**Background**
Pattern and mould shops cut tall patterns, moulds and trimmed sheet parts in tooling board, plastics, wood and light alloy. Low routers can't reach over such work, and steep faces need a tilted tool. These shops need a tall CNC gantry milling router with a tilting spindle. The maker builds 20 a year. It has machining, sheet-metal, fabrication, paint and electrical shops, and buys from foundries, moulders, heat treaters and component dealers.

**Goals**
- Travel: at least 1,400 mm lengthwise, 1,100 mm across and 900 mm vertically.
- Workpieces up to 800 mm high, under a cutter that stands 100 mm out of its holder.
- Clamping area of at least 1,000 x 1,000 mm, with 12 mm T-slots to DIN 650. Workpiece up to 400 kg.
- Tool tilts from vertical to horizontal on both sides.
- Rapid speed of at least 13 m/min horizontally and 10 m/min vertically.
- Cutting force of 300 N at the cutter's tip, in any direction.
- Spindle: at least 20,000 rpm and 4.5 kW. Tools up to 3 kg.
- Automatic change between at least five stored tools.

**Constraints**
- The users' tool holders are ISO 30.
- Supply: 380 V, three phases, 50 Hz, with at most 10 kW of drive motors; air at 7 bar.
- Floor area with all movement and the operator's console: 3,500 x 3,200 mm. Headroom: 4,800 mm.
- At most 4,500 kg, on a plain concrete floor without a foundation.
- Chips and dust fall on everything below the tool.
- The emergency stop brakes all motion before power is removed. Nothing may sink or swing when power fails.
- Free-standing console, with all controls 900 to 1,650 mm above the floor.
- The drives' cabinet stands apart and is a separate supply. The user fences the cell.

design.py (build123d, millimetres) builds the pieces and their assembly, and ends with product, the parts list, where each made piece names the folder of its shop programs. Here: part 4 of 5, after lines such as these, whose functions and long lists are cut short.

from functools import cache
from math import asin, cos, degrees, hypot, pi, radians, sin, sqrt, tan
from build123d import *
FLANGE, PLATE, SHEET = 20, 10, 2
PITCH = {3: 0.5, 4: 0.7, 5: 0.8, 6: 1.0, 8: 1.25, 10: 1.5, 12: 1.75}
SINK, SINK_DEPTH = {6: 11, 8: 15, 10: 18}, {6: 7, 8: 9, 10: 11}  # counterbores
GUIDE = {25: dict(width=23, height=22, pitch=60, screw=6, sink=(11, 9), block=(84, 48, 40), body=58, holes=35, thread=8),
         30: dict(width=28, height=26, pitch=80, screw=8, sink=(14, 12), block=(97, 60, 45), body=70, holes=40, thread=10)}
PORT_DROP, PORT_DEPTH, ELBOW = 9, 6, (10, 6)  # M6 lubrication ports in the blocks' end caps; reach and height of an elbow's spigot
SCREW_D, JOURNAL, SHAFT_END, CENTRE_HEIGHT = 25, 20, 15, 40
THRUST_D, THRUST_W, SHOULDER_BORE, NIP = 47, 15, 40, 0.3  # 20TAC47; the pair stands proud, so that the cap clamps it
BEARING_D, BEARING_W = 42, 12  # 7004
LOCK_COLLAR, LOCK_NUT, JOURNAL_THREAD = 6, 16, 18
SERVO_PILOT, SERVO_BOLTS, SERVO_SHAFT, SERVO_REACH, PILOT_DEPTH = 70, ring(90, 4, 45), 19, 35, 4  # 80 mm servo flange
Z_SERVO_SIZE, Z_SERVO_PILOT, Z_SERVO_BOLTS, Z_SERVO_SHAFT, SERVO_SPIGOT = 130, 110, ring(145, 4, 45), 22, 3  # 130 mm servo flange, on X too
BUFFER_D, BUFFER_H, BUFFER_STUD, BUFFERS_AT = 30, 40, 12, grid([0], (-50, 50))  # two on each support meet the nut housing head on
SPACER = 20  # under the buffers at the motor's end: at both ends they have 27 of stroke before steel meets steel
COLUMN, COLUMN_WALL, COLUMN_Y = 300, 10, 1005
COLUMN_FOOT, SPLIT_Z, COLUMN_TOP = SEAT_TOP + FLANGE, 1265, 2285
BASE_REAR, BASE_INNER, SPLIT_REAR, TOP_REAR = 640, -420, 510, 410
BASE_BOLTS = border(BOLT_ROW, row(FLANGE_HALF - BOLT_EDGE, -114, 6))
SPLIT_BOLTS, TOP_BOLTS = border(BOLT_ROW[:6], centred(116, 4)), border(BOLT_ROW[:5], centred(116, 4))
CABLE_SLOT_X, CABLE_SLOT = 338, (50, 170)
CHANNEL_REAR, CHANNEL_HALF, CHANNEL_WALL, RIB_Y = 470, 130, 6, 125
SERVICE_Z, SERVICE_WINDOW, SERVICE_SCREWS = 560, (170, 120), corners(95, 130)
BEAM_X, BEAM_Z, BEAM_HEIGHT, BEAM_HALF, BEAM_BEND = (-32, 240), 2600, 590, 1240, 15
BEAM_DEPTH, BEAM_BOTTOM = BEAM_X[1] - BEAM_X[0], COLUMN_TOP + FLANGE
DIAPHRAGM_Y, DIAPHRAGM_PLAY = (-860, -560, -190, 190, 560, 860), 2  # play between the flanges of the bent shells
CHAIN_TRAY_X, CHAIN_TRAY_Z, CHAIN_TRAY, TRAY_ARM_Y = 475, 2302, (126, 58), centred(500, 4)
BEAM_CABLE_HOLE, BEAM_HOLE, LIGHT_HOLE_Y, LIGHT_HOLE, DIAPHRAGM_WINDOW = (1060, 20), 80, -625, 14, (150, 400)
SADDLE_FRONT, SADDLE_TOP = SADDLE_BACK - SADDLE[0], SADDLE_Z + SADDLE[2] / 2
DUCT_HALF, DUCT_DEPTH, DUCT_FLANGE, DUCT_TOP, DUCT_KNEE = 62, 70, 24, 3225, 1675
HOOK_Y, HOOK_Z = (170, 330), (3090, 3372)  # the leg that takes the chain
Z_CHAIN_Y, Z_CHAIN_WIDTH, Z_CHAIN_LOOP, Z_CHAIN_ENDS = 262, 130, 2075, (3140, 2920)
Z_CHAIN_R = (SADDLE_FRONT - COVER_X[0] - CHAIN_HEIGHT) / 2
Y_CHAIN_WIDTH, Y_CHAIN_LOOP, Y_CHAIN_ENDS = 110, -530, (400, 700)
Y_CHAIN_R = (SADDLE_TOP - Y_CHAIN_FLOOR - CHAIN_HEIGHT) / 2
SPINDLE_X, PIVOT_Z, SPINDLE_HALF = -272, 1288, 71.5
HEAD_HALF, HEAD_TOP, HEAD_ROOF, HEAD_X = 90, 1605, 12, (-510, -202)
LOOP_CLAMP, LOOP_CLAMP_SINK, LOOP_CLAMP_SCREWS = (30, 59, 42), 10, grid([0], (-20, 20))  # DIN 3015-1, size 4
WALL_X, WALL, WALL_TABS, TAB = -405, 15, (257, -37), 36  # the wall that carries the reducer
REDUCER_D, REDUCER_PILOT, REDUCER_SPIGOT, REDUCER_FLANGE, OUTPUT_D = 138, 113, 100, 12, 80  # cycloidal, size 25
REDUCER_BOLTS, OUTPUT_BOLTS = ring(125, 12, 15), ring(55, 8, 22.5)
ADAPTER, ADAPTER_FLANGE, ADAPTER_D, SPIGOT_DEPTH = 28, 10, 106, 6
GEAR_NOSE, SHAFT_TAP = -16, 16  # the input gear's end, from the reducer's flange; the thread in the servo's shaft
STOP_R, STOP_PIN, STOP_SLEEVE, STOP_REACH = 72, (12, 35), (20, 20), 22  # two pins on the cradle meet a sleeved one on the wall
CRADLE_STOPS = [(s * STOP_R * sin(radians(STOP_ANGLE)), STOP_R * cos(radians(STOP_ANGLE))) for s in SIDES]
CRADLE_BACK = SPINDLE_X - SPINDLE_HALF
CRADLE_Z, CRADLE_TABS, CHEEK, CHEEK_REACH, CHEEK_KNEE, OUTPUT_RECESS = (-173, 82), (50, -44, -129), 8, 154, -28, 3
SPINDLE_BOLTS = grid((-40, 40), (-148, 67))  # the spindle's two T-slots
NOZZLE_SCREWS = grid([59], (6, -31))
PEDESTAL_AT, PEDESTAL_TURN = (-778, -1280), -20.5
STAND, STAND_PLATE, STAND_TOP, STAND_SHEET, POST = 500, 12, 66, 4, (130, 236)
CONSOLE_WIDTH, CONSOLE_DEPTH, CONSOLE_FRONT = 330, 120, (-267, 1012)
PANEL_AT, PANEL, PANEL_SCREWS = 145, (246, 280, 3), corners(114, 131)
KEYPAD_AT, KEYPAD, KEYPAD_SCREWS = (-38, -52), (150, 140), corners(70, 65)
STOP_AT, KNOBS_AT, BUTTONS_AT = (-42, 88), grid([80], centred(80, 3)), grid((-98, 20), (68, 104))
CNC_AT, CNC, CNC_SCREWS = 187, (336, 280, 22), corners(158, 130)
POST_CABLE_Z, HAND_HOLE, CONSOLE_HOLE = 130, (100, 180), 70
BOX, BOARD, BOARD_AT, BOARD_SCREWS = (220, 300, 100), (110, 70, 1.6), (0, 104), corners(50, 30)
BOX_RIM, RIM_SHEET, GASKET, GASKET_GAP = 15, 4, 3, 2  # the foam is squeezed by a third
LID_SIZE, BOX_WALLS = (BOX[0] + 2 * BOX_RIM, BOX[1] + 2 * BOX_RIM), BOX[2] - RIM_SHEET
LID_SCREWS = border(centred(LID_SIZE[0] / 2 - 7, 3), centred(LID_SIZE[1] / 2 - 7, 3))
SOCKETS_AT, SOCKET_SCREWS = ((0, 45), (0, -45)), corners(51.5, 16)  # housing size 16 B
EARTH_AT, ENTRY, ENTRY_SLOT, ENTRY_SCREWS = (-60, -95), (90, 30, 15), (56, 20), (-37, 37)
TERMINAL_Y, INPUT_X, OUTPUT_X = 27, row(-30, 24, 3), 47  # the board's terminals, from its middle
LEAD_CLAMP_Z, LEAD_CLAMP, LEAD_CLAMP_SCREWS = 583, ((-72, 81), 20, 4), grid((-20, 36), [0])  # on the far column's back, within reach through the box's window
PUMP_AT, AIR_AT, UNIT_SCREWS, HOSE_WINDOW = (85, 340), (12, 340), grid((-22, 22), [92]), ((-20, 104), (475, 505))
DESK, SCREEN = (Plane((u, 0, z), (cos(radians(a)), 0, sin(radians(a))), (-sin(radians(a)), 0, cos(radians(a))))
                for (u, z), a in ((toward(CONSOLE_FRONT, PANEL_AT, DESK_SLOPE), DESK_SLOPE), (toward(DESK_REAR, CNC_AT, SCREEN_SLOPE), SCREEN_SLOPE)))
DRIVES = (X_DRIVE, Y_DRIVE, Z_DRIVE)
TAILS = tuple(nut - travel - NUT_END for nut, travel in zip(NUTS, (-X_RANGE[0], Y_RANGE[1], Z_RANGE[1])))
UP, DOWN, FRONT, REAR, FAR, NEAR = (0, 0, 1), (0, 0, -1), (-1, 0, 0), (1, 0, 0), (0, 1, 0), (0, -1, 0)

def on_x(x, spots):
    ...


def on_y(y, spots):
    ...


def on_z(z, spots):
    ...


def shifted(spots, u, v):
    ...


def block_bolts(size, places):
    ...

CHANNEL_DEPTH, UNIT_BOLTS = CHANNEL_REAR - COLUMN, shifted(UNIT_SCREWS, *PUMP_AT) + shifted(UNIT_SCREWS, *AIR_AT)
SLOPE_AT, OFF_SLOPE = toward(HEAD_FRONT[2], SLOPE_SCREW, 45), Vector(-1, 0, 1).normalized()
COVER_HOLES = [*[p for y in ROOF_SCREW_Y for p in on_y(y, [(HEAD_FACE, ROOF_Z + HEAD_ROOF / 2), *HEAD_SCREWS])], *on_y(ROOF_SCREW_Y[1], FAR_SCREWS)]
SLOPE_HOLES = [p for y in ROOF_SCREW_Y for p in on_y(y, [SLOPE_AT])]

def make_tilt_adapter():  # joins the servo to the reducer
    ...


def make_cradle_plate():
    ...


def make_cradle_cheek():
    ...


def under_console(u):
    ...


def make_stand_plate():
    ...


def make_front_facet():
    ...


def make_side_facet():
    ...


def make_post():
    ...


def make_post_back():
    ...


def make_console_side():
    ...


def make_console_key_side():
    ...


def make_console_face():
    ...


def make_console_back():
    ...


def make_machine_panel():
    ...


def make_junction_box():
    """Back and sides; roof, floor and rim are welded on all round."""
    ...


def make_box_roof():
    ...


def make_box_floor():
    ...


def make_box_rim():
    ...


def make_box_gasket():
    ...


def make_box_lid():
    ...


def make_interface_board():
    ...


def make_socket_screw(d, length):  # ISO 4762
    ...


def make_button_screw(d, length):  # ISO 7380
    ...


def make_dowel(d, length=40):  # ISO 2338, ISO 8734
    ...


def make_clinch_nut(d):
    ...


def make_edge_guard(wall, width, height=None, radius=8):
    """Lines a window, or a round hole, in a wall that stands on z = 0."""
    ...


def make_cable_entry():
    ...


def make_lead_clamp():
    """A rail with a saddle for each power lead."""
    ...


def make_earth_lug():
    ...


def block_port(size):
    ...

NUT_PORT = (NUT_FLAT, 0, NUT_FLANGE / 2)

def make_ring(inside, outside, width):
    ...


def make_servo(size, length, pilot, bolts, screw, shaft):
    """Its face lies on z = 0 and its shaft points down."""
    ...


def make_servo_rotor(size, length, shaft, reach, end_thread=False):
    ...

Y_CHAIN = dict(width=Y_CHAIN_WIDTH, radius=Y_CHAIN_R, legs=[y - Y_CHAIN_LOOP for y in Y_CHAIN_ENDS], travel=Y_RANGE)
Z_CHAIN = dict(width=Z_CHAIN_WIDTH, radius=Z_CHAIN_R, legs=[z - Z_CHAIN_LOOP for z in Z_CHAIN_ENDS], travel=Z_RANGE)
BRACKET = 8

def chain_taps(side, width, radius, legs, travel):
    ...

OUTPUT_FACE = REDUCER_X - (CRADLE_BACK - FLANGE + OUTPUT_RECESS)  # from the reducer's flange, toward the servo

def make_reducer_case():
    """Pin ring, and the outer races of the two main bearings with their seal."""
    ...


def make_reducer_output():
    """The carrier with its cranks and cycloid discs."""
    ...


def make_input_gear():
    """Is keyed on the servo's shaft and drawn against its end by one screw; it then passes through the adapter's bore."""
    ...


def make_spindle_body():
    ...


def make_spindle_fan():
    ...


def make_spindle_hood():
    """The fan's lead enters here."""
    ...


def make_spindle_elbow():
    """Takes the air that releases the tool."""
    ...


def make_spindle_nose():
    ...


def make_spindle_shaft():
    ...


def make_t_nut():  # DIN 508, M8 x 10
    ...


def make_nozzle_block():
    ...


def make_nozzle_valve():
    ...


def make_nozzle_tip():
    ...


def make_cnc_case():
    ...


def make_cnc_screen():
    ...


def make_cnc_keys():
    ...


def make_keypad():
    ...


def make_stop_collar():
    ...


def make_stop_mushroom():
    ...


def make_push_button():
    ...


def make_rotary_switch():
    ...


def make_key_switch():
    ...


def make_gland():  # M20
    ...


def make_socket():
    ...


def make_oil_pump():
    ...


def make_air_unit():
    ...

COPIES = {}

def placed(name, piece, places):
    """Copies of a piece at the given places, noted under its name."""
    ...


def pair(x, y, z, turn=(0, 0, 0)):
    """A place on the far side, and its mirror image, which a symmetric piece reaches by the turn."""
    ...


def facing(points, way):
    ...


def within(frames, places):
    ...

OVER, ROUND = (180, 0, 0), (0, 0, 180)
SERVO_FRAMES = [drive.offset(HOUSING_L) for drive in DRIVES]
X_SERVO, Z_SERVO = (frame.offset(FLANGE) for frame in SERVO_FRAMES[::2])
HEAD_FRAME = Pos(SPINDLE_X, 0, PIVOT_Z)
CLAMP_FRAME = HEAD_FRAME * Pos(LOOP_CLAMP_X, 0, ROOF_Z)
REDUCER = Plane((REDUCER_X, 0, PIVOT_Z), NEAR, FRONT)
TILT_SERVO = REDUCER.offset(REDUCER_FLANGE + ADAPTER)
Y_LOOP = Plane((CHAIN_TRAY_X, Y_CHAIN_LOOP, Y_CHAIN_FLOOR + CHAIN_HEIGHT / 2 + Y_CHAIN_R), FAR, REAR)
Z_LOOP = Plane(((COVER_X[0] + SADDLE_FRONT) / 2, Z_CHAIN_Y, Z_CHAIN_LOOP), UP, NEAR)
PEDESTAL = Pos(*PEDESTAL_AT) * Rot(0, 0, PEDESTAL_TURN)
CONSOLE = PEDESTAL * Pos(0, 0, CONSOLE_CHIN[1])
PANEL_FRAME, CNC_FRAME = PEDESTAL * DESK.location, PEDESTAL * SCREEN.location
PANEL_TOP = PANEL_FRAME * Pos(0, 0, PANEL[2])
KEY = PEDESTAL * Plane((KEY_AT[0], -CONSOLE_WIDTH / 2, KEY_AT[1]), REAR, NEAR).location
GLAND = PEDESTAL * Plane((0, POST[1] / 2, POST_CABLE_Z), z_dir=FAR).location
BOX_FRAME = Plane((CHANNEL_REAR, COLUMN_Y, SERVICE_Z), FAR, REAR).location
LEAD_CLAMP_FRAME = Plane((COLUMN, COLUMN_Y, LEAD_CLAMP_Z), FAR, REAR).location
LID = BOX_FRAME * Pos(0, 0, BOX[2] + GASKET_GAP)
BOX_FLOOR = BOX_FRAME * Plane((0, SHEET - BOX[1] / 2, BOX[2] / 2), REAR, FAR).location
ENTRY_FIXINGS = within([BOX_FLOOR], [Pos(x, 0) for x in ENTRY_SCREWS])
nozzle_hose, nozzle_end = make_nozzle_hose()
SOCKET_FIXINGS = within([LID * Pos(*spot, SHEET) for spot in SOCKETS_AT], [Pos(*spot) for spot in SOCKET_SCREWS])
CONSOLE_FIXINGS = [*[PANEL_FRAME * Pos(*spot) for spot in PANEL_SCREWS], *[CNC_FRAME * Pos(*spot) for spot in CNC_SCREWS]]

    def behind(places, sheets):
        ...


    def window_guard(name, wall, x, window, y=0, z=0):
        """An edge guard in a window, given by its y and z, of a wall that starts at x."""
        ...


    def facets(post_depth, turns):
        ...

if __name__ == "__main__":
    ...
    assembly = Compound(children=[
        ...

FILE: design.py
        *placed("Head cover screw", make_button_screw(4, 8), within([HEAD_FRAME], within(facing(COVER_HOLES, FRONT) + facing(SLOPE_HOLES, OFF_SLOPE), [Pos(0, 0, SHEET)]))),  # Head cover screw
        *placed("Stop pin", make_dowel(*STOP_PIN), [*facing([(WALL_X + WALL + STOP_REACH, 0, PIVOT_Z + STOP_R)], FRONT), *facing(on_x(CRADLE_BACK - FLANGE - STOP_REACH, shifted(CRADLE_STOPS, 0, PIVOT_Z)), REAR)]),  # Stop pin
        *placed("Stop sleeve", make_ring(STOP_PIN[0], *STOP_SLEEVE), facing([(WALL_X + WALL, 0, PIVOT_Z + STOP_R)], REAR)),  # Stop sleeve
        *placed("Reducer case", make_reducer_case(), [REDUCER]),  # Reducer case
        *placed("Reducer output", make_reducer_output(), [REDUCER]),  # Reducer output
        *placed("Input gear", make_input_gear(), [REDUCER]),  # Input gear
        *placed("Gear screw", make_socket_screw(6, 35), within([REDUCER], facing([(0, 0, GEAR_NOSE)], DOWN))),  # Gear screw
        *placed("Tilt adapter", make_tilt_adapter(), [REDUCER.offset(REDUCER_FLANGE)]),  # Tilt adapter
        *placed("Reducer screw", make_socket_screw(6, 35), within([REDUCER], facing(on_z(REDUCER_FLANGE + ADAPTER_FLANGE, REDUCER_BOLTS), UP))),  # Reducer screw
        *placed("Tilt servo", make_servo(80, 155, SERVO_PILOT, SERVO_BOLTS, 6, SERVO_SHAFT), [TILT_SERVO.location * Rot(*ROUND)]),  # Tilt servo
        *placed("Tilt servo rotor", make_servo_rotor(80, 155, SERVO_SHAFT, SERVO_REACH, end_thread=True), [TILT_SERVO]),  # Tilt servo rotor
        *placed("Tilt servo screw", make_socket_screw(6, 20), within([TILT_SERVO], facing(on_z(8, SERVO_BOLTS), UP))),  # Tilt servo screw
        *placed("Cradle plate", make_cradle_plate(), [Pos(CRADLE_BACK, 0, PIVOT_Z)]),  # Cradle plate
        *placed("Cradle cheek", make_cradle_cheek(), pair(CRADLE_BACK, HEAD_HALF - CHEEK / 2, PIVOT_Z)),  # Cradle cheek
        *placed("Cradle screw", make_socket_screw(10, 16), facing(on_x(CRADLE_BACK - SINK_DEPTH[10], shifted(OUTPUT_BOLTS, 0, PIVOT_Z)), REAR)),  # Cradle screw
        *placed("Spindle body", make_spindle_body(), [HEAD_FRAME]),  # Spindle body
        *placed("Spindle fan", make_spindle_fan(), [HEAD_FRAME]),  # Spindle fan
        *placed("Spindle hood", make_spindle_hood(), [HEAD_FRAME]),  # Spindle hood
        *placed("Spindle elbow", make_spindle_elbow(), [HEAD_FRAME]),  # Spindle elbow
        *placed("Spindle nose", make_spindle_nose(), [HEAD_FRAME]),  # Spindle nose
        *placed("Spindle shaft", make_spindle_shaft(), [HEAD_FRAME]),  # Spindle shaft
        *placed("T-nut", make_t_nut(), [Plane((CRADLE_BACK + 9, y, PIVOT_Z + z), FAR, FRONT) for y, z in SPINDLE_BOLTS]),  # T-nut
        *placed("Spindle screw", make_socket_screw(8, 25), facing(on_x(CRADLE_BACK - FLANGE + SINK_DEPTH[8], shifted(SPINDLE_BOLTS, 0, PIVOT_Z)), FRONT)),  # Spindle screw
        *placed("Nozzle block", make_nozzle_block(), [HEAD_FRAME]),  # Nozzle block
        *placed("Nozzle valve", make_nozzle_valve(), [HEAD_FRAME]),  # Nozzle valve
        *placed("Nozzle hose", nozzle_hose, [HEAD_FRAME]),  # Nozzle hose
        *placed("Nozzle tip", make_nozzle_tip(), [HEAD_FRAME * nozzle_end.location]),  # Nozzle tip
        *placed("Nozzle screw", make_socket_screw(5, 12), within([HEAD_FRAME], facing(on_y(-HEAD_HALF - 6, NOZZLE_SCREWS), NEAR))),  # Nozzle screw

        *placed("Junction box", make_junction_box(), [BOX_FRAME]),  # Junction box
        *placed("Box roof", make_box_roof(), [BOX_FRAME * Pos(0, (BOX[1] - SHEET) / 2)]),  # Box roof
        *placed("Box floor", make_box_floor(), [BOX_FRAME * Pos(0, (SHEET - BOX[1]) / 2)]),  # Box floor
        *placed("Box rim", make_box_rim(), [BOX_FRAME * Pos(0, 0, BOX_WALLS)]),  # Box rim
        *placed("Box gasket", make_box_gasket(), [BOX_FRAME * Pos(0, 0, BOX[2])]),  # Box gasket
        *placed("Box screw", make_socket_screw(6, 10), within([BOX_FRAME], facing(on_z(SHEET, SERVICE_SCREWS), UP))),  # Box screw
        *placed("Board standoff", make_ring(3, 4.2, 10), within([BOX_FRAME], [Pos(*spot) for spot in shifted(BOARD_SCREWS, *BOARD_AT)])),  # Board standoff
        *placed("Interface board", make_interface_board(), [BOX_FRAME * Pos(*BOARD_AT, 10)]),  # Interface board
        *placed("Board screw", make_socket_screw(3, 8), within([BOX_FRAME], facing(on_z(10 + BOARD[2], shifted(BOARD_SCREWS, *BOARD_AT)), UP))),  # Board screw
        *placed("Box lid", make_box_lid(), [LID]),  # Box lid
        *placed("Lid screw", make_button_screw(5, 10), within([LID], facing(on_z(SHEET, LID_SCREWS), UP))),  # Lid screw
        *placed("Cable entry", make_cable_entry(), [BOX_FLOOR]),  # Cable entry
        *placed("Entry screw", make_socket_screw(5, 20), within(ENTRY_FIXINGS, [Pos(0, 0, ENTRY[2])])),  # Entry screw
        *placed("Entry nut", make_clinch_nut(5), behind(ENTRY_FIXINGS, 1)),  # Entry nut
        *placed("Box window guard", make_edge_guard(CHANNEL_WALL + SHEET, *SERVICE_WINDOW, 15), [BOX_FRAME * Pos(0, 0, -CHANNEL_WALL)]),  # Box window guard
        *window_guard("Hose window guard", CHANNEL_WALL, CHANNEL_REAR - CHANNEL_WALL, HOSE_WINDOW, COLUMN_Y, SERVICE_Z),  # Hose window guard
        *placed("Earth lug", make_earth_lug(), [BOX_FRAME * Pos(*EARTH_AT, SHEET)]),  # Earth lug
        *placed("Earth screw", make_socket_screw(6, 10), [BOX_FRAME * Pos(*EARTH_AT, SHEET + 1)]),  # Earth screw
        *placed("Signal socket", make_socket(), [LID * Pos(*SOCKETS_AT[0], SHEET)]),  # Signal socket
        *placed("Power socket", make_socket(), [LID * Pos(*SOCKETS_AT[1], SHEET)]),  # Power socket
        *placed("Socket screw", make_socket_screw(4, 10), within(SOCKET_FIXINGS, [Pos(0, 0, 4)])),  # Socket screw
        *placed("Lid nut", make_clinch_nut(4), behind(SOCKET_FIXINGS, 1)),  # Lid nut
        *placed("Oil pump", make_oil_pump(), [BOX_FRAME * Pos(*PUMP_AT)]),  # Oil pump
        *placed("Air unit", make_air_unit(), [BOX_FRAME * Pos(*AIR_AT)]),  # Air unit
        *placed("Unit screw", make_socket_screw(5, 10), within([BOX_FRAME], facing(on_z(3, UNIT_BOLTS), UP))),  # Unit screw
        *placed("Lead clamp", make_lead_clamp(), [LEAD_CLAMP_FRAME]),  # Lead clamp
        *placed("Lead clamp screw", make_socket_screw(6, 12), within([LEAD_CLAMP_FRAME], facing(on_z(LEAD_CLAMP[2], LEAD_CLAMP_SCREWS), UP))),  # Lead clamp screw

        *placed("Stand plate", make_stand_plate(), [PEDESTAL]),  # Stand plate
        *placed("Front facet", make_front_facet(), facets(POST[0], (0, 180))),  # Front facet
        *placed("Side facet", make_side_facet(), facets(POST[1], (90, 270))),  # Side facet
        *placed("Post", make_post(), [PEDESTAL * Pos(0, 0, STAND_PLATE)]),  # Post
        *placed("Post back", make_post_back(), [PEDESTAL * Pos((POST[0] - STAND_SHEET) / 2, 0, STAND_PLATE)]),  # Post back
        *placed("Post gland", make_gland(), [GLAND]),  # Post gland
        *placed("Gland nut", make_ring(20, 27, 5), [GLAND * Pos(0, 0, -STAND_SHEET - 5)]),  # Gland nut
        *placed("Console back", make_console_back(), [CONSOLE]),  # Console back
        *placed("Console grommet", make_edge_guard(SHEET, CONSOLE_HOLE), within([PEDESTAL], facing([(0, 0, under_console(0))], DESK.z_dir))),  # Console grommet
        *placed("Console face", make_console_face(), [CONSOLE]),  # Console face
        *placed("Console side", make_console_side(), [CONSOLE * Pos(0, (CONSOLE_WIDTH - SHEET) / 2)]),  # Console side
        *placed("Console key side", make_console_key_side(), [CONSOLE * Pos(0, (SHEET - CONSOLE_WIDTH) / 2)]),  # Console key side
        *placed("Console nut", make_clinch_nut(4), behind(CONSOLE_FIXINGS, 1)),  # Console nut
        *placed("Key switch", make_key_switch(), [KEY]),  # Key switch
        *placed("Machine panel", make_machine_panel(), [PANEL_FRAME]),  # Machine panel
        *placed("Keypad", make_keypad(), [PANEL_TOP * Pos(*KEYPAD_AT)]),  # Keypad
        *placed("Keypad screw", make_socket_screw(3, 5), within([PANEL_TOP], facing(on_z(2, shifted(KEYPAD_SCREWS, *KEYPAD_AT)), UP))),  # Keypad screw
        *placed("Stop collar", make_stop_collar(), [PANEL_TOP * Pos(*STOP_AT)]),  # Stop collar
        *placed("Stop mushroom", make_stop_mushroom(), [PANEL_TOP * Pos(*STOP_AT)]),  # Stop mushroom
        *placed("Push button", make_push_button(), [PANEL_TOP * Pos(*spot) for spot in BUTTONS_AT]),  # Push button
        *placed("Rotary switch", make_rotary_switch(), [PANEL_TOP * Pos(*spot) for spot in KNOBS_AT]),  # Rotary switch
        *placed("Panel nut", make_ring(22, 28, 6), [*[PANEL_FRAME * Pos(*spot, -6) for spot in (STOP_AT, *BUTTONS_AT, *KNOBS_AT)], KEY * Pos(0, 0, -SHEET - 6)]),  # Panel nut
        *placed("Panel screw", make_button_screw(4, 8), within([PANEL_TOP], facing(on_z(0, PANEL_SCREWS), UP))),  # Panel screw
        *placed("CNC case", make_cnc_case(), [CNC_FRAME]),  # CNC case
        *placed("CNC screen", make_cnc_screen(), [CNC_FRAME]),  # CNC screen
        *placed("CNC keys", make_cnc_keys(), [CNC_FRAME * Pos(0, 0, CNC[2])]),  # CNC keys
        *placed("CNC screw", make_button_screw(4, 12), within([CNC_FRAME], facing(on_z(6, CNC_SCREWS), UP))),  # CNC screw
    ])

    # ============================================================ the product
    WHITE, BLACK, GREY, BRIGHT, DARK = "#eceef0 paint", "#1b1c21 paint", "#c4c8cd paint", "steel", "blackened steel"
    S235, DC01, ALU, CHAIN = "mild steel S235", "steel DC01", "aluminium 6061-T6", ("#121214 plastic", "PA6-GF30")

    def every(*names):
        return [f"{name}-{i + 1}" for name in names for i in range(len(COPIES[name]))]

    def share(i, count, *names):
        """The i-th of `count` equal shares of each piece's copies: one side, or one axis."""
        return [copy for name in names for copy in every(name)[i * len(COPIES[name]) // count:(i + 1) * len(COPIES[name]) // count]]

    def made(material, finish, *names):
        return {name: {"folder": name.lower().replace(" ", "_"), "material": material, "finish": finish} for name in names}

    def standard(size, *names, finish=DARK):
        return {name: {"bought": size, "finish": finish} for name in names}

    def unit(sold_as, *parts):
        """A bought unit; each part is name, finish, material, grams and its threads."""
        return {name: {"bought": sold_as, "finish": finish, "material": material, "grams": grams, **({"threads": threads} if threads else {})} for name, finish, material, grams, *threads in parts}

    def thread(d, start, end, male=False, pitch=None):
        return {"male": male, "d": d, "pitch": pitch or PITCH[d], "from": start, "to": end}

    def along_z(d, z, male=False, pitch=None, spots=((0, 0),)):
        return [thread(d, (x, y, z[0]), (x, y, z[1]), male, pitch) for x, y in spots]

    def block_threads(size):
        g = GUIDE[size]
        return along_z(g["screw"], (g["block"][2], g["block"][2] - g["thread"]), spots=block_bolts(size, [(0, 0)]))

    def chain_threads(side, chain):
        return [thread(6, (x, y, z), (x, y - side * BRACKET, z)) for x, y, z in chain_taps(side, **chain)]

    def screw_ends(i):
        """The threads for the lock nuts start under the bearings."""
        tail = TAILS[i] - 2 * BEARING_W
        return [*along_z(JOURNAL, (2 * THRUST_W - 1, 2 * THRUST_W + JOURNAL_THREAD), True, 1), *along_z(JOURNAL, (tail + 1, tail - JOURNAL_THREAD), True, 1)]

    def port_thread(mouth):
        return thread(6, mouth, (mouth[0] - PORT_DEPTH, *mouth[1:]))

    def edge_guard(name, size, grams):
        return unit(f"rubber edge guard, {size}", (name, "black rubber", "rubber", grams))

    BARREL, STUD, PORT_STUD = along_z(22, (0, -14), True, 1.5), along_z(8, (0, -BUFFER_STUD), True), along_z(6, (0, 1 - PORT_DEPTH), True)
    PIECES = {
        **made(S235, BLACK, "Front cheek", "Front strap", "Front floor", "Cross tube", "Long tube", "Short tube", "Outrigger end", "Outrigger lug", "Foot pad", "Front seat", "Mid seat",
               "Seat gusset", "Column seat", "Near column seat", "Bed tube", "Bed end", "Bed rib", "Thrust deck", "Bed lip", "Front flange", "Mid flange", "Rear flange", "X rail pad", "Drive seat", "Tail seat", "Carrier bar",
               "Carrier post", "Table frame", "Table bearer", "Table tray", "Chip guard", "Rack foot", "Rack rib", "Fork bar", "Saddle", "Saddle strip", "Ram tube", "Ram web", "Ram foot", "Z rail pad"),
        **made(S235, WHITE, "Column base", "Near column base", "Lower column", "Column channel", "Cable channel", "Foot gusset", "Lower flange", "Upper flange", "Upper column", "Column rib", "Top flange", "Beam front",
               "Beam rear", "Diaphragm", "Beam end", "Beam foot", "Beam gusset", "Tray arm", "Chain tray", "Y rail pad", "Chain bridge", "Head roof", "Head side", "Head wall", "Head tie",
               "Cradle plate", "Cradle cheek", "Stand plate", "Front facet", "Side facet", "Post", "Post back", "Box rim"),
        **made(DC01, GREY, "Way cover", "Way cover end"),
        **made(DC01, WHITE, "Rack hood", "Upper face cover", "Lower face cover", "Far end cover", "Near end cover", "Ram cover", "Ram cap", "Duct",
               "Hook back", "Hook face", "Hook rim", "Hook throat", "Head cover", "Junction box", "Box roof", "Box floor", "Box lid", "Console back", "Console face", "Console side", "Console key side"),
        **made(S235, DARK, "Drive housing", "Servo adapter", "Bearing cap", "Tail support", "Nut housing", "X nut housing", "Y nut housing", "Head shim"),
        **made(S235, BRIGHT, "Table", "Nut shim"),
        **made(ALU, "aluminium", "Tilt adapter"),
        **made("aluminium 5052-H32", "#45484e paint", "Machine panel"),
        **made("FR4", "#1f7a3a plastic", "Interface board"),

        # Socket screws are class 12.9; those of the drives, the slides and the head go in with medium thread-locker.
        **standard("ISO4762 M3x5", "Keypad screw"), **standard("ISO4762 M3x8", "Board screw"), **standard("ISO4762 M3x16", "Sensor screw"), **standard("ISO4762 M4x10", "Socket screw"),
        **standard("ISO4762 M5x10", "Unit screw"), **standard("ISO4762 M5x12", "Nozzle screw"), **standard("ISO4762 M5x16", "Cap screw", "Fork screw"),
        **standard("ISO4762 M5x20", "Entry screw"), **standard("ISO4762 M5x25", "Distributor screw"), **standard("ISO4762 M6x10", "Earth screw", finish="zinc steel"),
        **standard("ISO4762 M6x10", "Y anchor screw", "Z chain screw", "Box screw"), **standard("ISO4762 M6x12", "Light screw", "Y chain screw", "Lead clamp screw"),
        **standard("ISO4762 M6x20", "Servo screw", "Tilt servo screw", "Adapter screw", "Ball nut screw", "Z block screw", "Z anchor screw"), **standard("ISO4762 M6x40", "Loop clamp screw"),
        **standard("ISO4762 M6x25", "X rail screw", "Z rail screw", "X block screw", "Manifold screw"),
        **standard("ISO4762 M6x35", "Reducer screw", "Gear screw"), **standard("ISO4762 M8x20", "Bridge screw", "Y block screw", "X servo screw", "Z servo screw"), **standard("ISO10642 M8x20", "Strip screw"),
        **standard("ISO4762 M8x25", "Y rail screw", "Y nut screw", "Z nut screw", "Spindle screw", "Rack screw"), **standard("ISO4762 M8x50", "Carrier screw"), **standard("ISO4762 M8x60", "Tail screw"),
        **standard("ISO4762 M8x80", "Housing screw"), **standard("ISO4762 M10x16", "Cradle screw"), **standard("ISO4762 M10x35", "Post screw"), **standard("ISO4762 M10x40", "Head bolt"),
        **standard("ISO4762 M10x35", "Table screw", finish="zinc steel"), **standard("ISO4762 M12x35", "Column bolt", "Beam bolt"), **standard("ISO4762 M12x40", "Bed bolt", "Base bolt"),
        **standard("ISO7380 M4x8", "Way top screw", "Head cover screw", "Panel screw"), **standard("ISO7380 M4x12", "CNC screw"),
        **standard("ISO7380 M5x8", "Hood screw", "End cover screw", "Duct screw", "Hook screw"), **standard("ISO7380 M5x12", "End tab screw"),
        **standard("ISO7380 M5x10", "Way cover screw", "Tray screw", "Face cover screw", "End flap screw", "Ram cover screw", "Lid screw"),
        **standard("ISO4035 M24", "Foot nut", finish="zinc steel"), **standard("ISO7089 M12", "Bed washer", "Base washer", finish="zinc steel"), **standard("STANDOFF M3x10", "Board standoff", finish="zinc steel"),
        **standard("CLINCH M5", "Face cover nut", "Ram cover nut", "Hook nut", "Entry nut", finish="zinc steel"), **standard("CLINCH M4", "Lid nut", "Console nut", finish="zinc steel"),
        **standard("ISO2338 10x40", "Bed dowel", "Base dowel", "Column dowel", "Beam dowel", finish=BRIGHT), **standard("ISO2338 8x40", "Head dowel", finish=BRIGHT),
        **unit("hardened dowel pin ISO 8734, 12 x 35", ("Stop pin", BRIGHT, "hardened steel", 31)),
        **unit("levelling foot 130 mm, M24, 20 kN", ("Foot sole", "black rubber", "rubber", 130), ("Foot disc", "#f08a14 paint", "steel", 1300), ("Foot stud", "zinc steel", "steel", 350, *along_z(24, (48, 125), True, 3))),
        **unit("profile rail HGR25 x 2400", ("X rail", BRIGHT, "hardened steel", 7700)),
        **unit("profile rail HGR30 x 2500", ("Y rail", "#6d6f6c steel", "hardened steel", 11200)),
        **unit("profile rail HGR25 x 1960", ("Z rail", BRIGHT, "hardened steel", 6290)),
        **unit("rail hole cap C8", ("Rail cap", "#1f7a50 plastic", "acetal (POM)", 1)),
        **unit("rail hole cap C6", *[(name, "#1f7a50 plastic", "acetal (POM)", 0.4) for name in ("X rail cap", "Z rail cap")]),
        **unit("linear guide block HGH25CA", ("Block 25", BRIGHT, "hardened steel", 470, *block_threads(25)), ("Block seals 25", "#1f6a4c plastic", "acetal (POM)", 40, port_thread(block_port(25)))),
        **unit("linear guide block HGH30CA", ("Block 30", BRIGHT, "hardened steel", 820, *block_threads(30)), ("Block seals 30", "#a01c20 plastic", "acetal (POM)", 60, port_thread(block_port(30)))),
        **unit("ball screw 25 x 20 with flanged nut, 14 kN dynamic", ("X screw", BRIGHT, "hardened steel", 6900, *screw_ends(0)), ("X ball nut", BRIGHT, "hardened steel", 600, port_thread(NUT_PORT))),
        **unit("ball screw 25 x 10 with flanged nut, 29 kN dynamic", ("Y screw", BRIGHT, "hardened steel", 5500, *screw_ends(1)),
               ("Z screw", BRIGHT, "hardened steel", 4700, *screw_ends(2)), ("Ball nut", BRIGHT, "hardened steel", 600, port_thread(NUT_PORT))),
        **unit("60 degree screw support ball bearing 20TAC47, sealed, paired, 23 kN dynamic, 26 kN axial limit", ("Thrust outer ring", BRIGHT, "hardened steel", 85), ("Thrust inner ring", BRIGHT, "hardened steel", 50)),
        **unit("angular-contact ball bearing 7004, sealed, paired", ("Tail outer ring", BRIGHT, "hardened steel", 48), ("Tail inner ring", BRIGHT, "hardened steel", 22)),
        **unit("bearing lock nut M20x1 with locking screw", ("Lock nut", DARK, "steel", 38, *along_z(JOURNAL, (0, LOCK_NUT), pitch=1))),
        **unit("backlash-free jaw coupling 40 x 50 with clamp hubs, 17 Nm, 34 Nm peak", ("Coupling", "aluminium", "aluminium", 130), *[(name, "aluminium", "aluminium", 125) for name in ("X coupling", "Z coupling")]),
        **unit("AC servo motor 220 V 1000 W, 4.8 Nm, 2000 rpm, with encoder", ("X servo", "#26272b paint", "aluminium", 3100), ("X servo rotor", BRIGHT, "steel", 1500)),
        **unit("AC servo motor 220 V 750 W, 2.4 Nm, 3000 rpm, with encoder", ("Servo", "#26272b paint", "aluminium", 2100), ("Servo rotor", BRIGHT, "steel", 800)),
        **unit("AC servo motor 380 V 2000 W, 9.55 Nm, 2000 rpm, with encoder and 24 V brake of 10 Nm", ("Z servo", "#26272b paint", "aluminium", 6200), ("Z servo rotor", BRIGHT, "steel", 3000)),
        **unit("AC servo motor 220 V 750 W, 2.4 Nm, 3000 rpm, with absolute encoder, shaft seal and 24 V brake of 2.5 Nm", ("Tilt servo", "#26272b paint", "aluminium", 2700),
               ("Tilt servo rotor", BRIGHT, "steel", 900, *along_z(6, (-SERVO_REACH, SHAFT_TAP - SERVO_REACH)))),
        **unit("cycloidal reducer size 25, 126:1, 245 Nm, with input gear, seals and main bearings for a moment of 784 Nm", ("Reducer case", DARK, "steel", 1900), ("Input gear", BRIGHT, "hardened steel", 150),
               ("Reducer output", BRIGHT, "steel", 1900, *along_z(10, (OUTPUT_FACE, OUTPUT_FACE + 15), spots=OUTPUT_BOLTS))),
        **unit("polyurethane bush 12 x 20 x 20, 90 Shore A", ("Stop sleeve", "black rubber", "polyurethane", 5)),
        **unit("tool-change spindle motor 380 V 5.5 kW, 24000 rpm, ISO 30, with spring tool clamp, fan and thermal switch", ("Spindle body", "aluminium", "aluminium", 14500),
               ("Spindle fan", "#8f96d6 paint", "aluminium", 3000), ("Spindle nose", DARK, "steel", 3000), ("Spindle shaft", BRIGHT, "hardened steel", 5500),
               ("Spindle hood", "black plastic", "PA6", 40), ("Spindle elbow", "chrome", "brass", 60)),
        **unit("tool holder ISO 30 with ER32 nut", ("Tool holder", "chrome", "hardened steel", 700)),
        **unit("T-nut DIN 508 M8 x 10", ("T-nut", "zinc steel", "steel", 13, *along_z(8, (6, -6)))),
        **unit("tool fork for ISO 30", ("Tool fork", "black plastic", "acetal (POM)", 25)),
        **unit("polyurethane buffer 30 x 40, 90 Shore A, on a steel base with M8 stud", ("Buffer", "black rubber", "polyurethane", 55, *STUD)),
        **unit("hexagon spacer M8 x 20, male and female", ("Buffer spacer", "zinc steel", "steel", 38, *STUD, *along_z(8, (SPACER, SPACER - BUFFER_STUD - 3)))),
        **unit("flat inductive proximity sensor 24 V NPN, normally closed, 5 mm", ("Home sensor", "#2a62b8 plastic", "ABS", 40)),
        **unit("energy chain 110 x 40, R290, with steel end brackets and tie combs", ("Y fixed run", *CHAIN, 1300, *chain_threads(-1, Y_CHAIN)), ("Y chain bend", *CHAIN, 2100), ("Y moving run", *CHAIN, 900, *chain_threads(1, Y_CHAIN))),
        **unit("energy chain 130 x 40, R100, with steel end brackets and tie combs", ("Z fixed run", *CHAIN, 800), ("Z chain bend", *CHAIN, 1200), ("Z moving run", *CHAIN, 1400, *chain_threads(1, Z_CHAIN))),
        **unit("jointed air nozzle with valve and mounting block", ("Nozzle block", "aluminium", "aluminium", 110), ("Nozzle valve", "#f2661c plastic", "acetal (POM)", 15),
               ("Nozzle hose", "#2b2f94 plastic", "acetal (POM)", 20), ("Nozzle tip", "#f2661c plastic", "acetal (POM)", 3)),
        **unit("LED work light 24 V 10 W on its bracket", ("Work light", "#202124 paint", "aluminium", 400)),
        **unit("heavy-duty panel socket size 16 B, 32 poles and earth, 500 V 16 A, keyed", ("Power socket", "#8a8d90 paint", "aluminium", 220)),
        **unit("heavy-duty panel socket size 16 B, 72 poles and earth, 250 V 10 A, keyed", ("Signal socket", "#8a8d90 paint", "aluminium", 220)),
        **unit("toothed ring terminal M6 for 6 mm2", ("Earth lug", "zinc steel", "copper", 3)),
        **unit("central lubrication pump 24 V 10 W", ("Oil pump", "#d8c48a plastic", "PA6", 900)),
        **unit("oil distributor, six metered outlets", ("Oil distributor", "brass", "brass", 320)),

        **unit("grease nipple block, five ways, with tube fittings", ("Grease manifold", "aluminium", "aluminium", 120)),
        **unit("swivel elbow M6 for 4 mm tube", *[(name, "brass", "brass", 8, *PORT_STUD) for name in ("Block elbow", "Nut elbow")]),
        **unit("grease nipple DIN 71412 A M6", ("Grease nipple", "zinc steel", "steel", 3, *PORT_STUD)),
        **unit("self-adhesive EPDM foam gasket, 3 mm", ("Box gasket", "black rubber", "foam", 8)),
        **unit("air filter 10 bar with two regulators and two solenoid valves 24 V", ("Air unit", "#8a8d90 paint", "aluminium", 650)),
        **unit("split cable entry frame with strain relief for four cables", ("Cable entry", "black plastic", "PA6", 45)),
        **unit("two-piece hose clamp DIN 3015-1, size 4, for 28 mm", ("Loop clamp", "black plastic", "PA6", 25)),
        **unit("strain-relief rail with saddle clamps for four cables of 7 to 12 mm", ("Lead clamp", "zinc steel", "steel", 150)),
        **edge_guard("Box window guard", "8 x 555", 25), **edge_guard("Hose window guard", "6 x 295", 11), **edge_guard("Cover window guard", "4 x 340", 10), **edge_guard("Chain window guard", "2 x 330", 8),
        **edge_guard("Beam grommet", "grommet 80 for a wall of 10", 12), **edge_guard("Light grommet", "grommet 14 for a wall of 10", 2), **edge_guard("Console grommet", "grommet 70 for a wall of 2", 6),
        **unit("cable gland M20", ("Post gland", "black plastic", "PA6", 12, *along_z(20, (0, -12), True, 1.5))),
        **unit("gland lock nut M20", ("Gland nut", "black plastic", "PA6", 3, *along_z(20, (0, 5), pitch=1.5))),
        **unit("CNC control unit 24 V 20 W with screen and keys", ("CNC case", "#2c2d31 plastic", "ABS", 2300), ("CNC screen", "#0c0d0f plastic", "PC", 150), ("CNC keys", "#d9dbe0 plastic", "PC", 120)),
        **unit("machine keypad 24 V, 24 keys", ("Keypad", "#cfd1d4 plastic", "PC", 110)),
        **unit("emergency stop button 22 mm, two NC contacts 24 V 3 A", ("Stop collar", "#f2c21c plastic", "PA6", 50, *BARREL), ("Stop mushroom", "#d01c1c plastic", "PA6", 15)),
        **unit("push button 22 mm, 24 V 3 A", ("Push button", "#17181a plastic", "PA6", 30, *BARREL)),
        **unit("rotary selector switch 22 mm, 24 V", ("Rotary switch", "#111113 plastic", "PA6", 45, *BARREL)),
        **unit("key switch 22 mm, 24 V 3 A", ("Key switch", "chrome", "zinc", 70, *BARREL)),
        **unit("ring nut M22x1.5", ("Panel nut", "black plastic", "PA6", 3, *along_z(22, (0, 6), pitch=1.5))),
    }

    @cache
    def bounds(name):
        return [copy.bounding_box(optimal=False) for copy in COPIES[name]]

    def joined(how, name, *others):
        """Joins each copy of a piece to those copies of the others that it lies against."""
        meet = lambda a, b: all(p < v + 0.5 and u < q + 0.5 for p, q, u, v in zip(a.min, a.max, b.min, b.max))
        return [[one, two, how] for other in others for one, a in zip(every(name), bounds(name)) for two, b in zip(every(other), bounds(other)) if meet(a, b)]

    CHANNELS, BASES, COLUMN_SEATS = ("Cable channel", "Column channel"), ("Column base", "Near column base"), ("Column seat", "Near column seat")
    JOINS = [  # the welds are MIG fillets on the frame, and dressed TIG seams on the covers
        *joined("weld", "Front cheek", "Front strap", "Front floor", "Long tube"), *joined("weld", "Cross tube", "Long tube", "Short tube", "Outrigger end", *COLUMN_SEATS),
        *joined("weld", "Outrigger lug", "Outrigger end"), *joined("weld", "Foot pad", "Front floor", "Long tube", "Cross tube"), *joined("weld", "Front seat", "Front cheek"),
        *joined("weld", "Long tube", "Mid seat", "Seat gusset"), *joined("weld", "Mid seat", "Seat gusset"),
        *joined("weld", "Bed tube", "Bed end", "Bed rib", "Bed lip", "Front flange", "Mid flange", "Rear flange", "X rail pad"), [*every("Way cover"), "weld"],
        *joined("weld", "Thrust deck", "Bed tube", "Bed rib", "Drive seat"), *joined("weld", "Drive seat", "Bed rib", "Beam front", "Ram tube"), *joined("weld", "Tail seat", "Bed rib", "Beam front", "Ram tube"),
        *joined("weld", "Carrier bar", "Carrier post"), *joined("weld", "Table frame", "Table bearer"), *joined("weld", "Rack rib", "Rack foot", "Fork bar"),
        *joined("weld", "Lower column", *BASES, "Lower flange", *CHANNELS, "Foot gusset"), *[join for base in BASES for join in joined("weld", base, *CHANNELS, "Foot gusset")],
        *joined("weld", "Lower flange", *CHANNELS), *joined("weld", "Upper column", "Upper flange", "Top flange", "Column rib"), *joined("weld", "Column rib", "Upper flange", "Top flange"),
        *joined("weld", "Beam front", "Beam rear", "Diaphragm", "Beam end", "Beam foot", "Y rail pad"), *joined("weld", "Beam rear", "Beam end", "Beam foot", "Beam gusset", "Tray arm"),
        *joined("weld", "Beam gusset", "Beam foot"), *joined("weld", "Chain tray", "Tray arm"), *joined("weld", "Ram tube", "Ram web", "Ram foot", "Z rail pad"),
        *joined("weld", "Ram cover", "Ram cap"), *joined("weld", "Hook face", "Hook rim", "Hook throat"), *joined("weld", "Head side", "Head roof", "Head wall", "Head tie"),
        *joined("weld", "Cradle plate", "Cradle cheek"), *joined("weld", "Stand plate", "Post", "Front facet", "Side facet"), *joined("weld", "Post", "Post back", "Console back"),
        *joined("weld", "Console face", "Console back", "Console side", "Console key side"), *joined("weld", "Console back", "Console side", "Console key side"),
        *joined("weld", "Junction box", "Box roof", "Box floor", "Box rim"), *joined("weld", "Box rim", "Box roof", "Box floor"), *joined("glue", "Box gasket", "Box rim"),
        *joined("press", "Rail cap", "Y rail"), *joined("press", "X rail cap", "X rail"), *joined("press", "Z rail cap", "Z rail"),
        *joined("press", "Junction box", "Board standoff"), *joined("press", "Box floor", "Entry nut"), *joined("press", "Stop pin", "Head wall", "Cradle plate", "Stop sleeve"),
        *joined("press", "Face cover nut", "Upper face cover", "Lower face cover"), *joined("press", "Ram cover nut", "Ram cover"), *joined("press", "Hook nut", "Hook back"),
        # The dowels' holes are reamed through both flanges once the portal is squared; here each flange has its own
        *joined("press", "Bed dowel", *COLUMN_SEATS), *joined("press", "Base dowel", *COLUMN_SEATS),
        *joined("press", "Column dowel", "Upper flange"), *joined("press", "Beam dowel", "Beam foot"), *joined("press", "Head dowel", "Ram foot"),
        *joined("press", "Lid nut", "Box lid"), *joined("press", "Console nut", "Console face"),
        *joined("snap", "Cable channel", "Box window guard", "Hose window guard"), *joined("snap", "Cover window guard", "Ram cover"), *joined("snap", "Chain window guard", "Hook back"),
        *joined("snap", "Beam grommet", "Beam rear"), *joined("snap", "Light grommet", "Beam front"), *joined("snap", "Console grommet", "Console back"),
        *joined("clamp", "X coupling", "X screw", "X servo rotor"), *joined("clamp", "Coupling", "Y screw", "Servo rotor"), *joined("clamp", "Z coupling", "Z screw", "Z servo rotor"),
        *joined("clamp", "Tool holder", "Spindle shaft"), *joined("snap", "Tool holder", "Tool fork"),
        *joined("press", "Nozzle valve", "Nozzle block", "Nozzle hose"), *joined("press", "Nozzle tip", "Nozzle hose"),
    ]

    def put(copies, way=UP, travel=300):
        return {"put": every(copies) if isinstance(copies, str) else copies, "from": [round(v, 4) for v in way], "travel": travel}

    def sides(name, travel=300, ways=(FAR, NEAR)):
        return [put(share(i, 2, name), way, travel) for i, way in enumerate(ways)]

    def group(name, steps, way=UP, travel=600):
        return [{"group": name, "steps": steps}, put(["@" + name], way, travel)]

    SCREWS, BALL_NUTS, NUT_HOUSINGS = every("X screw", "Y screw", "Z screw"), every("X ball nut", "Ball nut"), every("X nut housing", "Y nut housing", "Nut housing")
    SERVOS, ROTORS, COUPLINGS = every("X servo", "Servo", "Z servo"), every("X servo rotor", "Servo rotor", "Z servo rotor"), every("X coupling", "Coupling", "Z coupling")

    def turning(i):
        return [SCREWS[i], ROTORS[i], COUPLINGS[i], *share(i, 3, "Thrust inner ring", "Tail inner ring", "Lock nut")]

    def travelling(i):
        return [BALL_NUTS[i], NUT_HOUSINGS[i], *share(i, 3, "Ball nut screw", "Nut elbow")]

    def screw_drive(i):
        """Each drive is built on the bench, and set on its two seats as one."""
        out, motor, mine = DRIVES[i].x_dir, DRIVES[i].z_dir, lambda *names: share(i, 3, *names)
        adapter = [put(share(i // 2, 2, name), motor, 40) for name in ("Servo adapter", "Adapter screw")] if i != 1 else []
        servo_screws = every(("X servo screw", "Servo screw", "Z servo screw")[i])
        return [*group("XYZ"[i] + " drive", [
            put(mine("Drive housing")), *[put(mine("Thrust outer ring", "Thrust inner ring")[k::2], -motor, 60) for k in (1, 0)], put(mine("Bearing cap"), -motor, 40), put(mine("Cap screw"), -motor, 40),
            put(mine("Buffer spacer"), -motor, 30), put(mine("Buffer")[2:], -motor, 30), put([SCREWS[i], BALL_NUTS[i]], -motor, 100), put(mine("Lock nut")[:1], motor, 120), put([COUPLINGS[i]], motor, 100), *adapter,
            put([SERVOS[i], ROTORS[i]], motor, 80), put(servo_screws, motor, 220), put([NUT_HOUSINGS[i]], -motor, 900), put(mine("Ball nut screw"), motor, 40), put(mine("Nut elbow"), out, 30),
            *[put(mine("Tail outer ring", "Tail inner ring")[k::2], -motor, 60) for k in (0, 1)], put(mine("Lock nut")[1:], -motor, 30), put(mine("Tail support"), -motor, 60),
            put(mine("Buffer")[:2], motor, 30)], out, 400),
            put(mine("Housing screw"), out, 150), put(mine("Tail screw"), out, 150), put(mine("Home sensor"), out, 200), put(mine("Sensor screw"), out, 200)]

    def one_by_one(copies, way):
        return [put([copy], way, 60) for copy in copies]

    def in_rows(bolts, spots, way):
        """The bolts round a flange go in edge by edge."""
        edges = [[u == spots[0][0], u == spots[-1][0], v == spots[0][1], True].index(True) for u, v in spots]
        return [put([bolt for bolt, e in zip(bolts, edges) if e == edge], way, 60) for edge in range(4)]

    def column(i):
        inward, outward, mine = (NEAR, FAR)[i], (FAR, NEAR)[i], lambda name: share(i, 2, name)
        return [*group(f"lower column {i + 1}", [put(BASES[i]), put(mine("Lower column")), put(CHANNELS[i], REAR), put(mine("Foot gusset"), inward), put(mine("Lower flange"))], outward, 800),
                *in_rows(mine("Base washer"), BASE_BOLTS, UP), *in_rows(mine("Base bolt"), BASE_BOLTS, UP), *one_by_one(mine("Base dowel"), UP),
                *group(f"upper column {i + 1}", [put(mine("Upper flange")), put(mine("Upper column")), put(mine("Column rib"), REAR), put(mine("Top flange"))]),
                *in_rows(mine("Column bolt"), SPLIT_BOLTS, DOWN), *one_by_one(mine("Column dowel"), DOWN)]

    def in_pedestal(way):
        return Vector(way).rotate(Axis.Z, PEDESTAL_TURN)

    OFF_DESK, OFF_SCREEN, CONSOLE_FAR = in_pedestal(DESK.z_dir), in_pedestal(SCREEN.z_dir), in_pedestal(FAR)
    SPINDLE_CASE = "Spindle body", "Spindle fan", "Spindle nose", "Spindle hood", "Spindle elbow"
    ORDER = [
        *group("base", [put("Cross tube"), put("Short tube"), put("Long tube"), put(["Front cheek-1"], FRONT), put("Front floor", FRONT), put("Front strap"), put(["Front cheek-2"], FRONT),
                        *sides("Outrigger end"), put(every("Outrigger lug")[::2], FAR), put(every("Outrigger lug")[1::2], NEAR), put("Foot pad", DOWN),
                        put(every("Seat gusset")[::2], FAR), put(every("Seat gusset")[1::2], NEAR), put("Front seat"), put("Mid seat"), put(every(*COLUMN_SEATS)),
                        *group("feet", [put(every("Foot sole", "Foot disc", "Foot stud")), put("Foot nut", UP, 60)], DOWN, 150)]),
        *group("bed", [put("Bed tube"), put("Bed rib"), *sides("Thrust deck", ways=(UP, DOWN)), put(["Drive seat-1", "Tail seat-1"]), *sides("Bed end", ways=(FRONT, REAR)), put("Front flange", DOWN), put("Mid flange", DOWN),
                       put("Rear flange", DOWN), *sides("Bed lip"), put("X rail pad")]),
        *one_by_one(every("Bed washer", "Bed bolt"), UP), *one_by_one(every("Bed dowel"), UP), put("X rail"), put("X rail screw", UP, 60), put("X rail cap", UP, 30),
        put(share(0, 2, "Block 25", "Block seals 25"), FRONT, 1000), put(share(0, 2, "Block elbow"), REAR, 30), *screw_drive(0),
        put("Nut shim"), *group("carrier", [put("Carrier bar"), put("Carrier post")]), put("Carrier screw", UP, 60),
        *group("way cover", sides("Way cover", ways=(REAR, FRONT))), put("Way top screw", UP, 40), *sides("Way cover end", ways=(FRONT, REAR)), *sides("Way cover screw", 40, (FRONT, REAR)),
        *group("table frame", [put("Table frame"), put("Table bearer"), put("Grease manifold", DOWN), put("Manifold screw", DOWN, 60)]),
        put("X block screw", UP, 60), put("Post screw", UP, 60), put("Table tray"), put("Chip guard"), put("Tray screw", UP, 60),
        put("Table"), put("Table screw", UP, 60), *group("tool rack", [put("Rack foot"), put("Rack rib"), put("Fork bar")]), put("Rack screw", UP, 60), put("Tool fork"), put("Fork screw", UP, 60),
        put(every("Tool holder")[1:], FAR, 45) | {"path": [[0, 45, 0], [0, 0, 200]]}, put("Rack hood"), *sides("Hood screw", 40), *column(0), *column(1),
        *group("beam", [put("Beam front"), put(["Drive seat-2", "Tail seat-2"], REAR), put("Diaphragm", REAR), put("Beam rear", REAR), *sides("Beam end"), put("Beam foot", DOWN), put("Beam gusset", REAR),
                        put("Tray arm", REAR), put("Chain tray", REAR), put("Y rail pad", FRONT)]),
        *[step for i in range(2) for step in in_rows(share(i, 2, "Beam bolt"), TOP_BOLTS, DOWN)], *one_by_one(every("Beam dowel"), DOWN),
        put("Y rail", FRONT), put("Y rail screw", FRONT, 60), put("Rail cap", FRONT, 30), put(every("Block 30", "Block seals 30"), FAR, 1600), *sides("Grease nipple", 30), *screw_drive(1),
        *group("face covers", [put(every("Upper face cover", "Lower face cover")), put("Face cover nut", REAR, 20)], FRONT), put("Face cover screw", FRONT, 100),
        put("Far end cover", FRONT), put("Near end cover", FRONT), put("End cover screw", FRONT, 40), put("End tab screw", FRONT, 100),
        *sides("End flap screw", 40), put("Beam grommet", REAR, 30), put("Light grommet", DOWN, 30), put("Work light", DOWN), put("Light screw", DOWN, 20), put(every("Y fixed run", "Y chain bend", "Y moving run"), UP, 700), put("Y anchor screw", DOWN, 40),
        *group("ram", [put("Ram tube"), put(["Drive seat-3", "Tail seat-3"], REAR), put("Ram web", FRONT), put("Ram foot", DOWN), put("Z rail pad", REAR), put("Z rail", REAR), put("Z rail screw", REAR, 60), put("Z rail cap", REAR, 30),
                       *screw_drive(2), *group("saddle", [put("Saddle"), put(share(1, 2, "Block 25", "Block seals 25"), FRONT), put("Z block screw", REAR, 60), put(share(1, 2, "Block elbow"), UP, 30)], UP, 1400),
                       put("Z nut screw", REAR, 60)], FRONT),
        put("Y block screw", FRONT), put("Y nut screw", FRONT), put("Saddle strip", FRONT), put("Strip screw", FRONT), put("Chain bridge", UP, 800), put("Bridge screw", UP, 700),
        put("Y chain screw", UP, 40), put("Oil distributor"), put("Distributor screw", UP, 60),
        *group("head", [put("Head wall"), put("Head tie"), *sides("Head side"), put("Head roof"), put("Head shim"), put(["Stop pin-1"], REAR, 60), put("Stop sleeve", REAR, 40)], NEAR, 400),
        put("Head bolt", DOWN, 60), put("Head dowel", DOWN, 60), put("Loop clamp", DOWN, 60), put("Loop clamp screw", DOWN, 60),
        put(every("Reducer case", "Reducer output"), FRONT), put("Tilt adapter", FRONT), put("Reducer screw", FRONT),
        *group("tilt motor", [put(every("Tilt servo", "Tilt servo rotor")), put("Input gear", REAR, 60), put("Gear screw", REAR, 60)], FRONT, 300), put("Tilt servo screw", FRONT),
        *group("cradle", [put("Cradle plate"), *sides("Cradle cheek"), put(every("Stop pin")[1:], FRONT, 60)], REAR, 300), put("Cradle screw", REAR),
        *group("spindle", [put(every(*SPINDLE_CASE, "Spindle shaft")), put("T-nut", UP, 420)], REAR, 300), put("Spindle screw", FRONT),
        put("Head cover", FRONT), put(every("Head cover screw")[:-2], FRONT, 40), put(every("Head cover screw")[-2:], OFF_SLOPE, 40),
        put(every("Nozzle block", "Nozzle valve", "Nozzle hose", "Nozzle tip"), NEAR), put("Nozzle screw", NEAR, 40), put(["Tool holder-1"], DOWN, 78),
        *group("ram cover", [put("Ram cover"), put("Ram cap"), put("Ram cover nut", REAR, 20)], FRONT), *sides("Ram cover screw", 40), put("Duct", FRONT),
        *group("hook back", [put("Hook back"), put(every("Hook nut")[:2], NEAR, 20), put(every("Hook nut")[2:], FAR, 20)], FRONT), put("Duct screw", FRONT, 100),
        put(every("Cover window guard", "Chain window guard"), FRONT, 30),
        put(every("Z fixed run", "Z chain bend", "Z moving run"), FAR), put("Z chain screw", FRONT, 60), put("Z anchor screw", FAR, 100),
        *group("hook", [put("Hook face"), put("Hook rim", REAR), put("Hook throat", REAR)], FRONT), put(every("Hook screw")[:2], FAR, 30), put(every("Hook screw")[2:], NEAR, 30),
        *group("junction box", [put("Junction box"), put("Box roof"), put("Box floor", DOWN), put("Box rim", REAR), put("Board standoff", FRONT, 30), put("Entry nut", DOWN, 20),
                                put("Cable entry", UP, 30), put("Entry screw", UP, 40), put("Box gasket", REAR, 30)], REAR),
        put("Box screw", REAR, 150), put(every("Box window guard", "Hose window guard"), REAR, 120), put("Lead clamp", REAR), put("Lead clamp screw", REAR, 150), put("Earth lug", REAR, 120), put("Earth screw", REAR, 150), put("Interface board", REAR), put("Board screw", REAR, 150),
        *group("box lid", [put("Box lid"), put("Lid nut", FRONT, 30)], REAR), put("Lid screw", REAR, 30), put(every("Signal socket", "Power socket"), REAR), put("Socket screw", REAR, 60), put(every("Oil pump", "Air unit"), REAR), put("Unit screw", REAR, 100),
        *group("pedestal", [
            put("Stand plate"), put("Post"), *sides("Front facet", ways=(in_pedestal(FRONT), in_pedestal(REAR))), *sides("Side facet", ways=(-CONSOLE_FAR, CONSOLE_FAR)),
            put("Post back", UP, 1200),
            *group("console", [put("Console back"), *group("console face", [put("Console face"), *sides("Console nut", 20, (-OFF_DESK, -OFF_SCREEN))], OFF_DESK + OFF_SCREEN),
                               put("Console side", CONSOLE_FAR), put("Console key side", -CONSOLE_FAR)]),
            put("Post gland", CONSOLE_FAR, 40), put("Gland nut", -CONSOLE_FAR, 60) | {"path": [[round(v, 2) for v in -60 * CONSOLE_FAR], [0, 0, -200]]}, put("Console grommet", OFF_DESK, 30),
            put("Key switch", -CONSOLE_FAR, 60), put(every("Panel nut")[-1:], CONSOLE_FAR, 60),
            *group("machine panel", [put("Machine panel"), put("Keypad", OFF_DESK), put("Keypad screw", OFF_DESK), put(every("Stop collar", "Stop mushroom"), OFF_DESK), put(every("Push button", "Rotary switch"), OFF_DESK),
                                     put(every("Panel nut")[:-1], -OFF_DESK, 60)], OFF_DESK, 100),
            put("Panel screw", OFF_DESK, 40), put(every("CNC case", "CNC screen", "CNC keys"), OFF_SCREEN, 100), put("CNC screw", OFF_SCREEN, 40)], NEAR),
    ]

    def cable(d, finish, *legs):
        """A cable along straight stretches. Each leg is a body, the radius of its bends (0: three and a half diameters) and its corners."""
        points = [(body, radius or 3.5 * d, Vector(p)) for body, radius, *corners_ in legs for p in corners_]
        ways = [(b[2] - a[2]).normalized() for a, b in zip(points, points[1:])]
        through = [(points[0][0], points[0][2], ways[0])]
        for (body, radius, p), a, b in zip(points[1:], ways, ways[1:]):
            back = radius * tan(radians(a.get_angle(b)) / 2)
            through += [(body, p - a * back, a), (body, p + b * back, b)]
        through.append((points[-1][0], points[-1][2], ways[-1]))
        through = [t for t, after in zip(through, [*through[1:], None]) if after is None or (after[1] - t[1]).length > 1]
        return {"d": d, "finish": finish, "through": [[body, [round(v, 1) for v in p], [round(v, 3) for v in way]] for body, p, way in through]}

    def at(frame, *point):
        return ((frame.location if isinstance(frame, Plane) else frame) * Pos(*point)).position

    POWER, SIGNAL, CONTROL, HOSE, OIL_TUBE = "#e8742c rubber", "#8a8f98 rubber", "#dfe2e8 rubber", "#7fa8ee rubber", "#e6d9a8 rubber"
    SOCKET_BACK, FLOOR_Z = CHANNEL_REAR + BOX[2] + GASKET_GAP + SHEET - 16, SERVICE_Z - BOX[1] / 2
    POWER_ROW, SIGNAL_ROW = CABLE_SLOT_X - 12, CABLE_SLOT_X + 12
    SOCKET_Z = {POWER_ROW: SERVICE_Z + SOCKETS_AT[1][1], SIGNAL_ROW: SERVICE_Z + SOCKETS_AT[0][1]}

    def pin(x, y):
        """Where a cable of the row x leaves its socket."""
        return SOCKET_BACK, COLUMN_Y + 0.45 * (y - COLUMN_Y), SOCKET_Z[x]

    def from_socket(x, y):
        return [pin(x, y), (SOCKET_BACK - 30, *pin(x, y)[1:]), (x, y, SOCKET_Z[x])]

    def terminal(i, back=0):
        return at(BOX_FRAME, INPUT_X[i], BOARD_AT[1] - TERMINAL_Y - 4 - back, 16)

    def from_board(i, y):
        return [terminal(i), terminal(i, 40), (SIGNAL_ROW, y, terminal(i, 40).Z)]

    def from_unit(unit_at, across, y):
        top, way = at(BOX_FRAME, unit_at[0] + across, unit_at[1] + 82, 40), SERVICE_Z + sum(HOSE_WINDOW[1]) / 2
        return [top, (top.X, top.Y, way), (CHANNEL_REAR - 30, top.Y, way), (CABLE_SLOT_X, y, way)]

    LINES = {"oil": 4, "A encoder": 6, "A power": 7, "nozzle air": 6, "spindle signals": 6, "release air": 8, "purge air": 4, "spindle": 12, "Z home": 4, "Z power": 9, "Z encoder": 6}
    widths = [d + 2 for d in LINES.values()]
    LANE = {name: sum(widths[:i]) + (widths[i] - sum(widths)) / 2 for i, name in enumerate(LINES)}  # side by side in the chains
    RISE = {name: COLUMN_Y - 28 - lane for name, lane in LANE.items()}  # and in the column
    DUCT_X, HOOK_WAY = WALL_X + 7, sum((DUCT_TOP, HOOK_Z[1])) / 2 - 3

    def to_saddle(name, start):
        """Up the far column, down into the tray, through the Y chain and back onto the bridge."""
        x, y, low, high, loop = CHAIN_TRAY_X - LANE[name], Z_CHAIN_Y + LANE[name], Y_LOOP.origin.Z - Y_CHAIN_R, Y_LOOP.origin.Z + Y_CHAIN_R, Y_CHAIN_LOOP - Y_CHAIN_R
        return [("frame", 0, *start, (start[-1][0], RISE[name], BEAM_BOTTOM + 150), (x, RISE[name], BEAM_BOTTOM + 150), (x, Y_CHAIN_ENDS[1] + 60, low), (x, Y_CHAIN_ENDS[1], low)),
                ("Y bend", Y_CHAIN_R, (x, loop, low), (x, loop, high)),
                ("saddle", 42, (x, Y_CHAIN_ENDS[0], high), (x, Y_CHAIN_ENDS[0] + 60, high), (x, Y_CHAIN_ENDS[0] + 60, high + 90), (x, y, SADDLE_TOP + 22))]

    def to_hook(name, start):
        """On through the Z chain and into the hook."""
        y, fixed, moving, loop = Z_CHAIN_Y + LANE[name], Z_LOOP.origin.X + Z_CHAIN_R, Z_LOOP.origin.X - Z_CHAIN_R, Z_CHAIN_LOOP - Z_CHAIN_R
        return [*to_saddle(name, start), ("saddle", 42, (fixed, y, Z_CHAIN_ENDS[1] + 46)), ("Z bend", Z_CHAIN_R, (fixed, y, loop), (moving, y, loop)),
                ("ram", 0, (moving, y, Z_CHAIN_ENDS[0] + 20), (DUCT_X, y, Z_CHAIN_ENDS[0] + 65), (DUCT_X, y, HOOK_WAY + LANE[name]))]

    def to_head(name, start):
        return [*to_hook(name, start), ("ram", 0, (DUCT_X, -LANE[name], HOOK_WAY + LANE[name]))]

    def z_servo_lead(name, finish, x, plug):
        mouth = at(Z_SERVO, -Z_SERVO_SIZE / 2 - 18, 0, plug)
        return cable(LINES[name], finish, *to_hook(name, from_socket(x, RISE[name])), ("ram", 0, (DUCT_X, mouth.Y, HOOK_WAY + LANE[name]), mouth - (40, 0, 0), mouth))

    def tilt_servo_lead(name, finish, x, plug):
        mouth, side = at(TILT_SERVO, -13, 49, plug), HEAD_HALF - 32
        return cable(LINES[name], finish, *to_head(name, from_socket(x, RISE[name])),
                     ("ram", 0, (DUCT_X, -LANE[name], HEAD_TOP - 30), (WALL_X - 42, side, HEAD_TOP - 85), (WALL_X - 42, side, PIVOT_Z + 122), (mouth.X, side, mouth.Z + 40), (mouth.X, side, mouth.Z), mouth))

    IN_CLAMP = [at(CLAMP_FRAME, x, 0, -LOOP_CLAMP[2] / 2) for x in (-40, 40)]  # above the sweep of the spindle's top
    SLACK = [(-140, 24, 1540), (25, 105, 1528), (150, 80, 1380), (5, -115, 1385), (-75, -60, 1458)]  # the loop behind the head

    def spindle_lead(name, finish, start, offset, *end):
        held, loop = ([Vector(p) + offset for p in points] for points in (IN_CLAMP, SLACK))
        return cable(LINES[name], finish, *to_head(name, start), ("ram", 0, (DUCT_X, -LANE[name], held[0].Z)), ("ram", 70, *held, *loop[:3]), ("cradle", 70, loop[3]), ("cradle", 40, loop[4], *end))

    def spindle_plug(y, z):
        return [at(HEAD_FRAME, SPINDLE_HALF + 14 + x, y, 125 + z) for x in (75, 0)]

    def in_beam(start, lane, *end):
        """Up the far column, into the beam's back and along its inside."""
        (x, y, _), way = start[-1], (sum(BEAM_X) / 2 + lane, BEAM_Z - DIAPHRAGM_WINDOW[1] / 2 + 6)
        return "frame", 0, *start, (x, y, BEAM_Z + BEAM_CABLE_HOLE[1]), (way[0], y, BEAM_Z + BEAM_CABLE_HOLE[1]), (way[0], DIAPHRAGM_Y[-1] + 50, way[1]), (way[0], end[0][1], way[1]), *end

    def y_servo_lead(d, finish, x, y, lane, plug):
        mouth = at(SERVO_FRAMES[1], -13, -49, plug)
        return cable(d, finish, in_beam(from_socket(x, y), lane, (sum(BEAM_X) / 2 + lane, mouth.Y, mouth.Z), mouth))

    def out_of_box(across):
        """Down through the junction box's floor, and off the column's base."""
        x, y = CHANNEL_REAR + BOX[2] / 2, COLUMN_Y + across
        return [(x, y, FLOOR_Z + 40), (x, y, COLUMN_FOOT + 14), (BASE_REAR + 50 + across, y, COLUMN_FOOT + 14)]
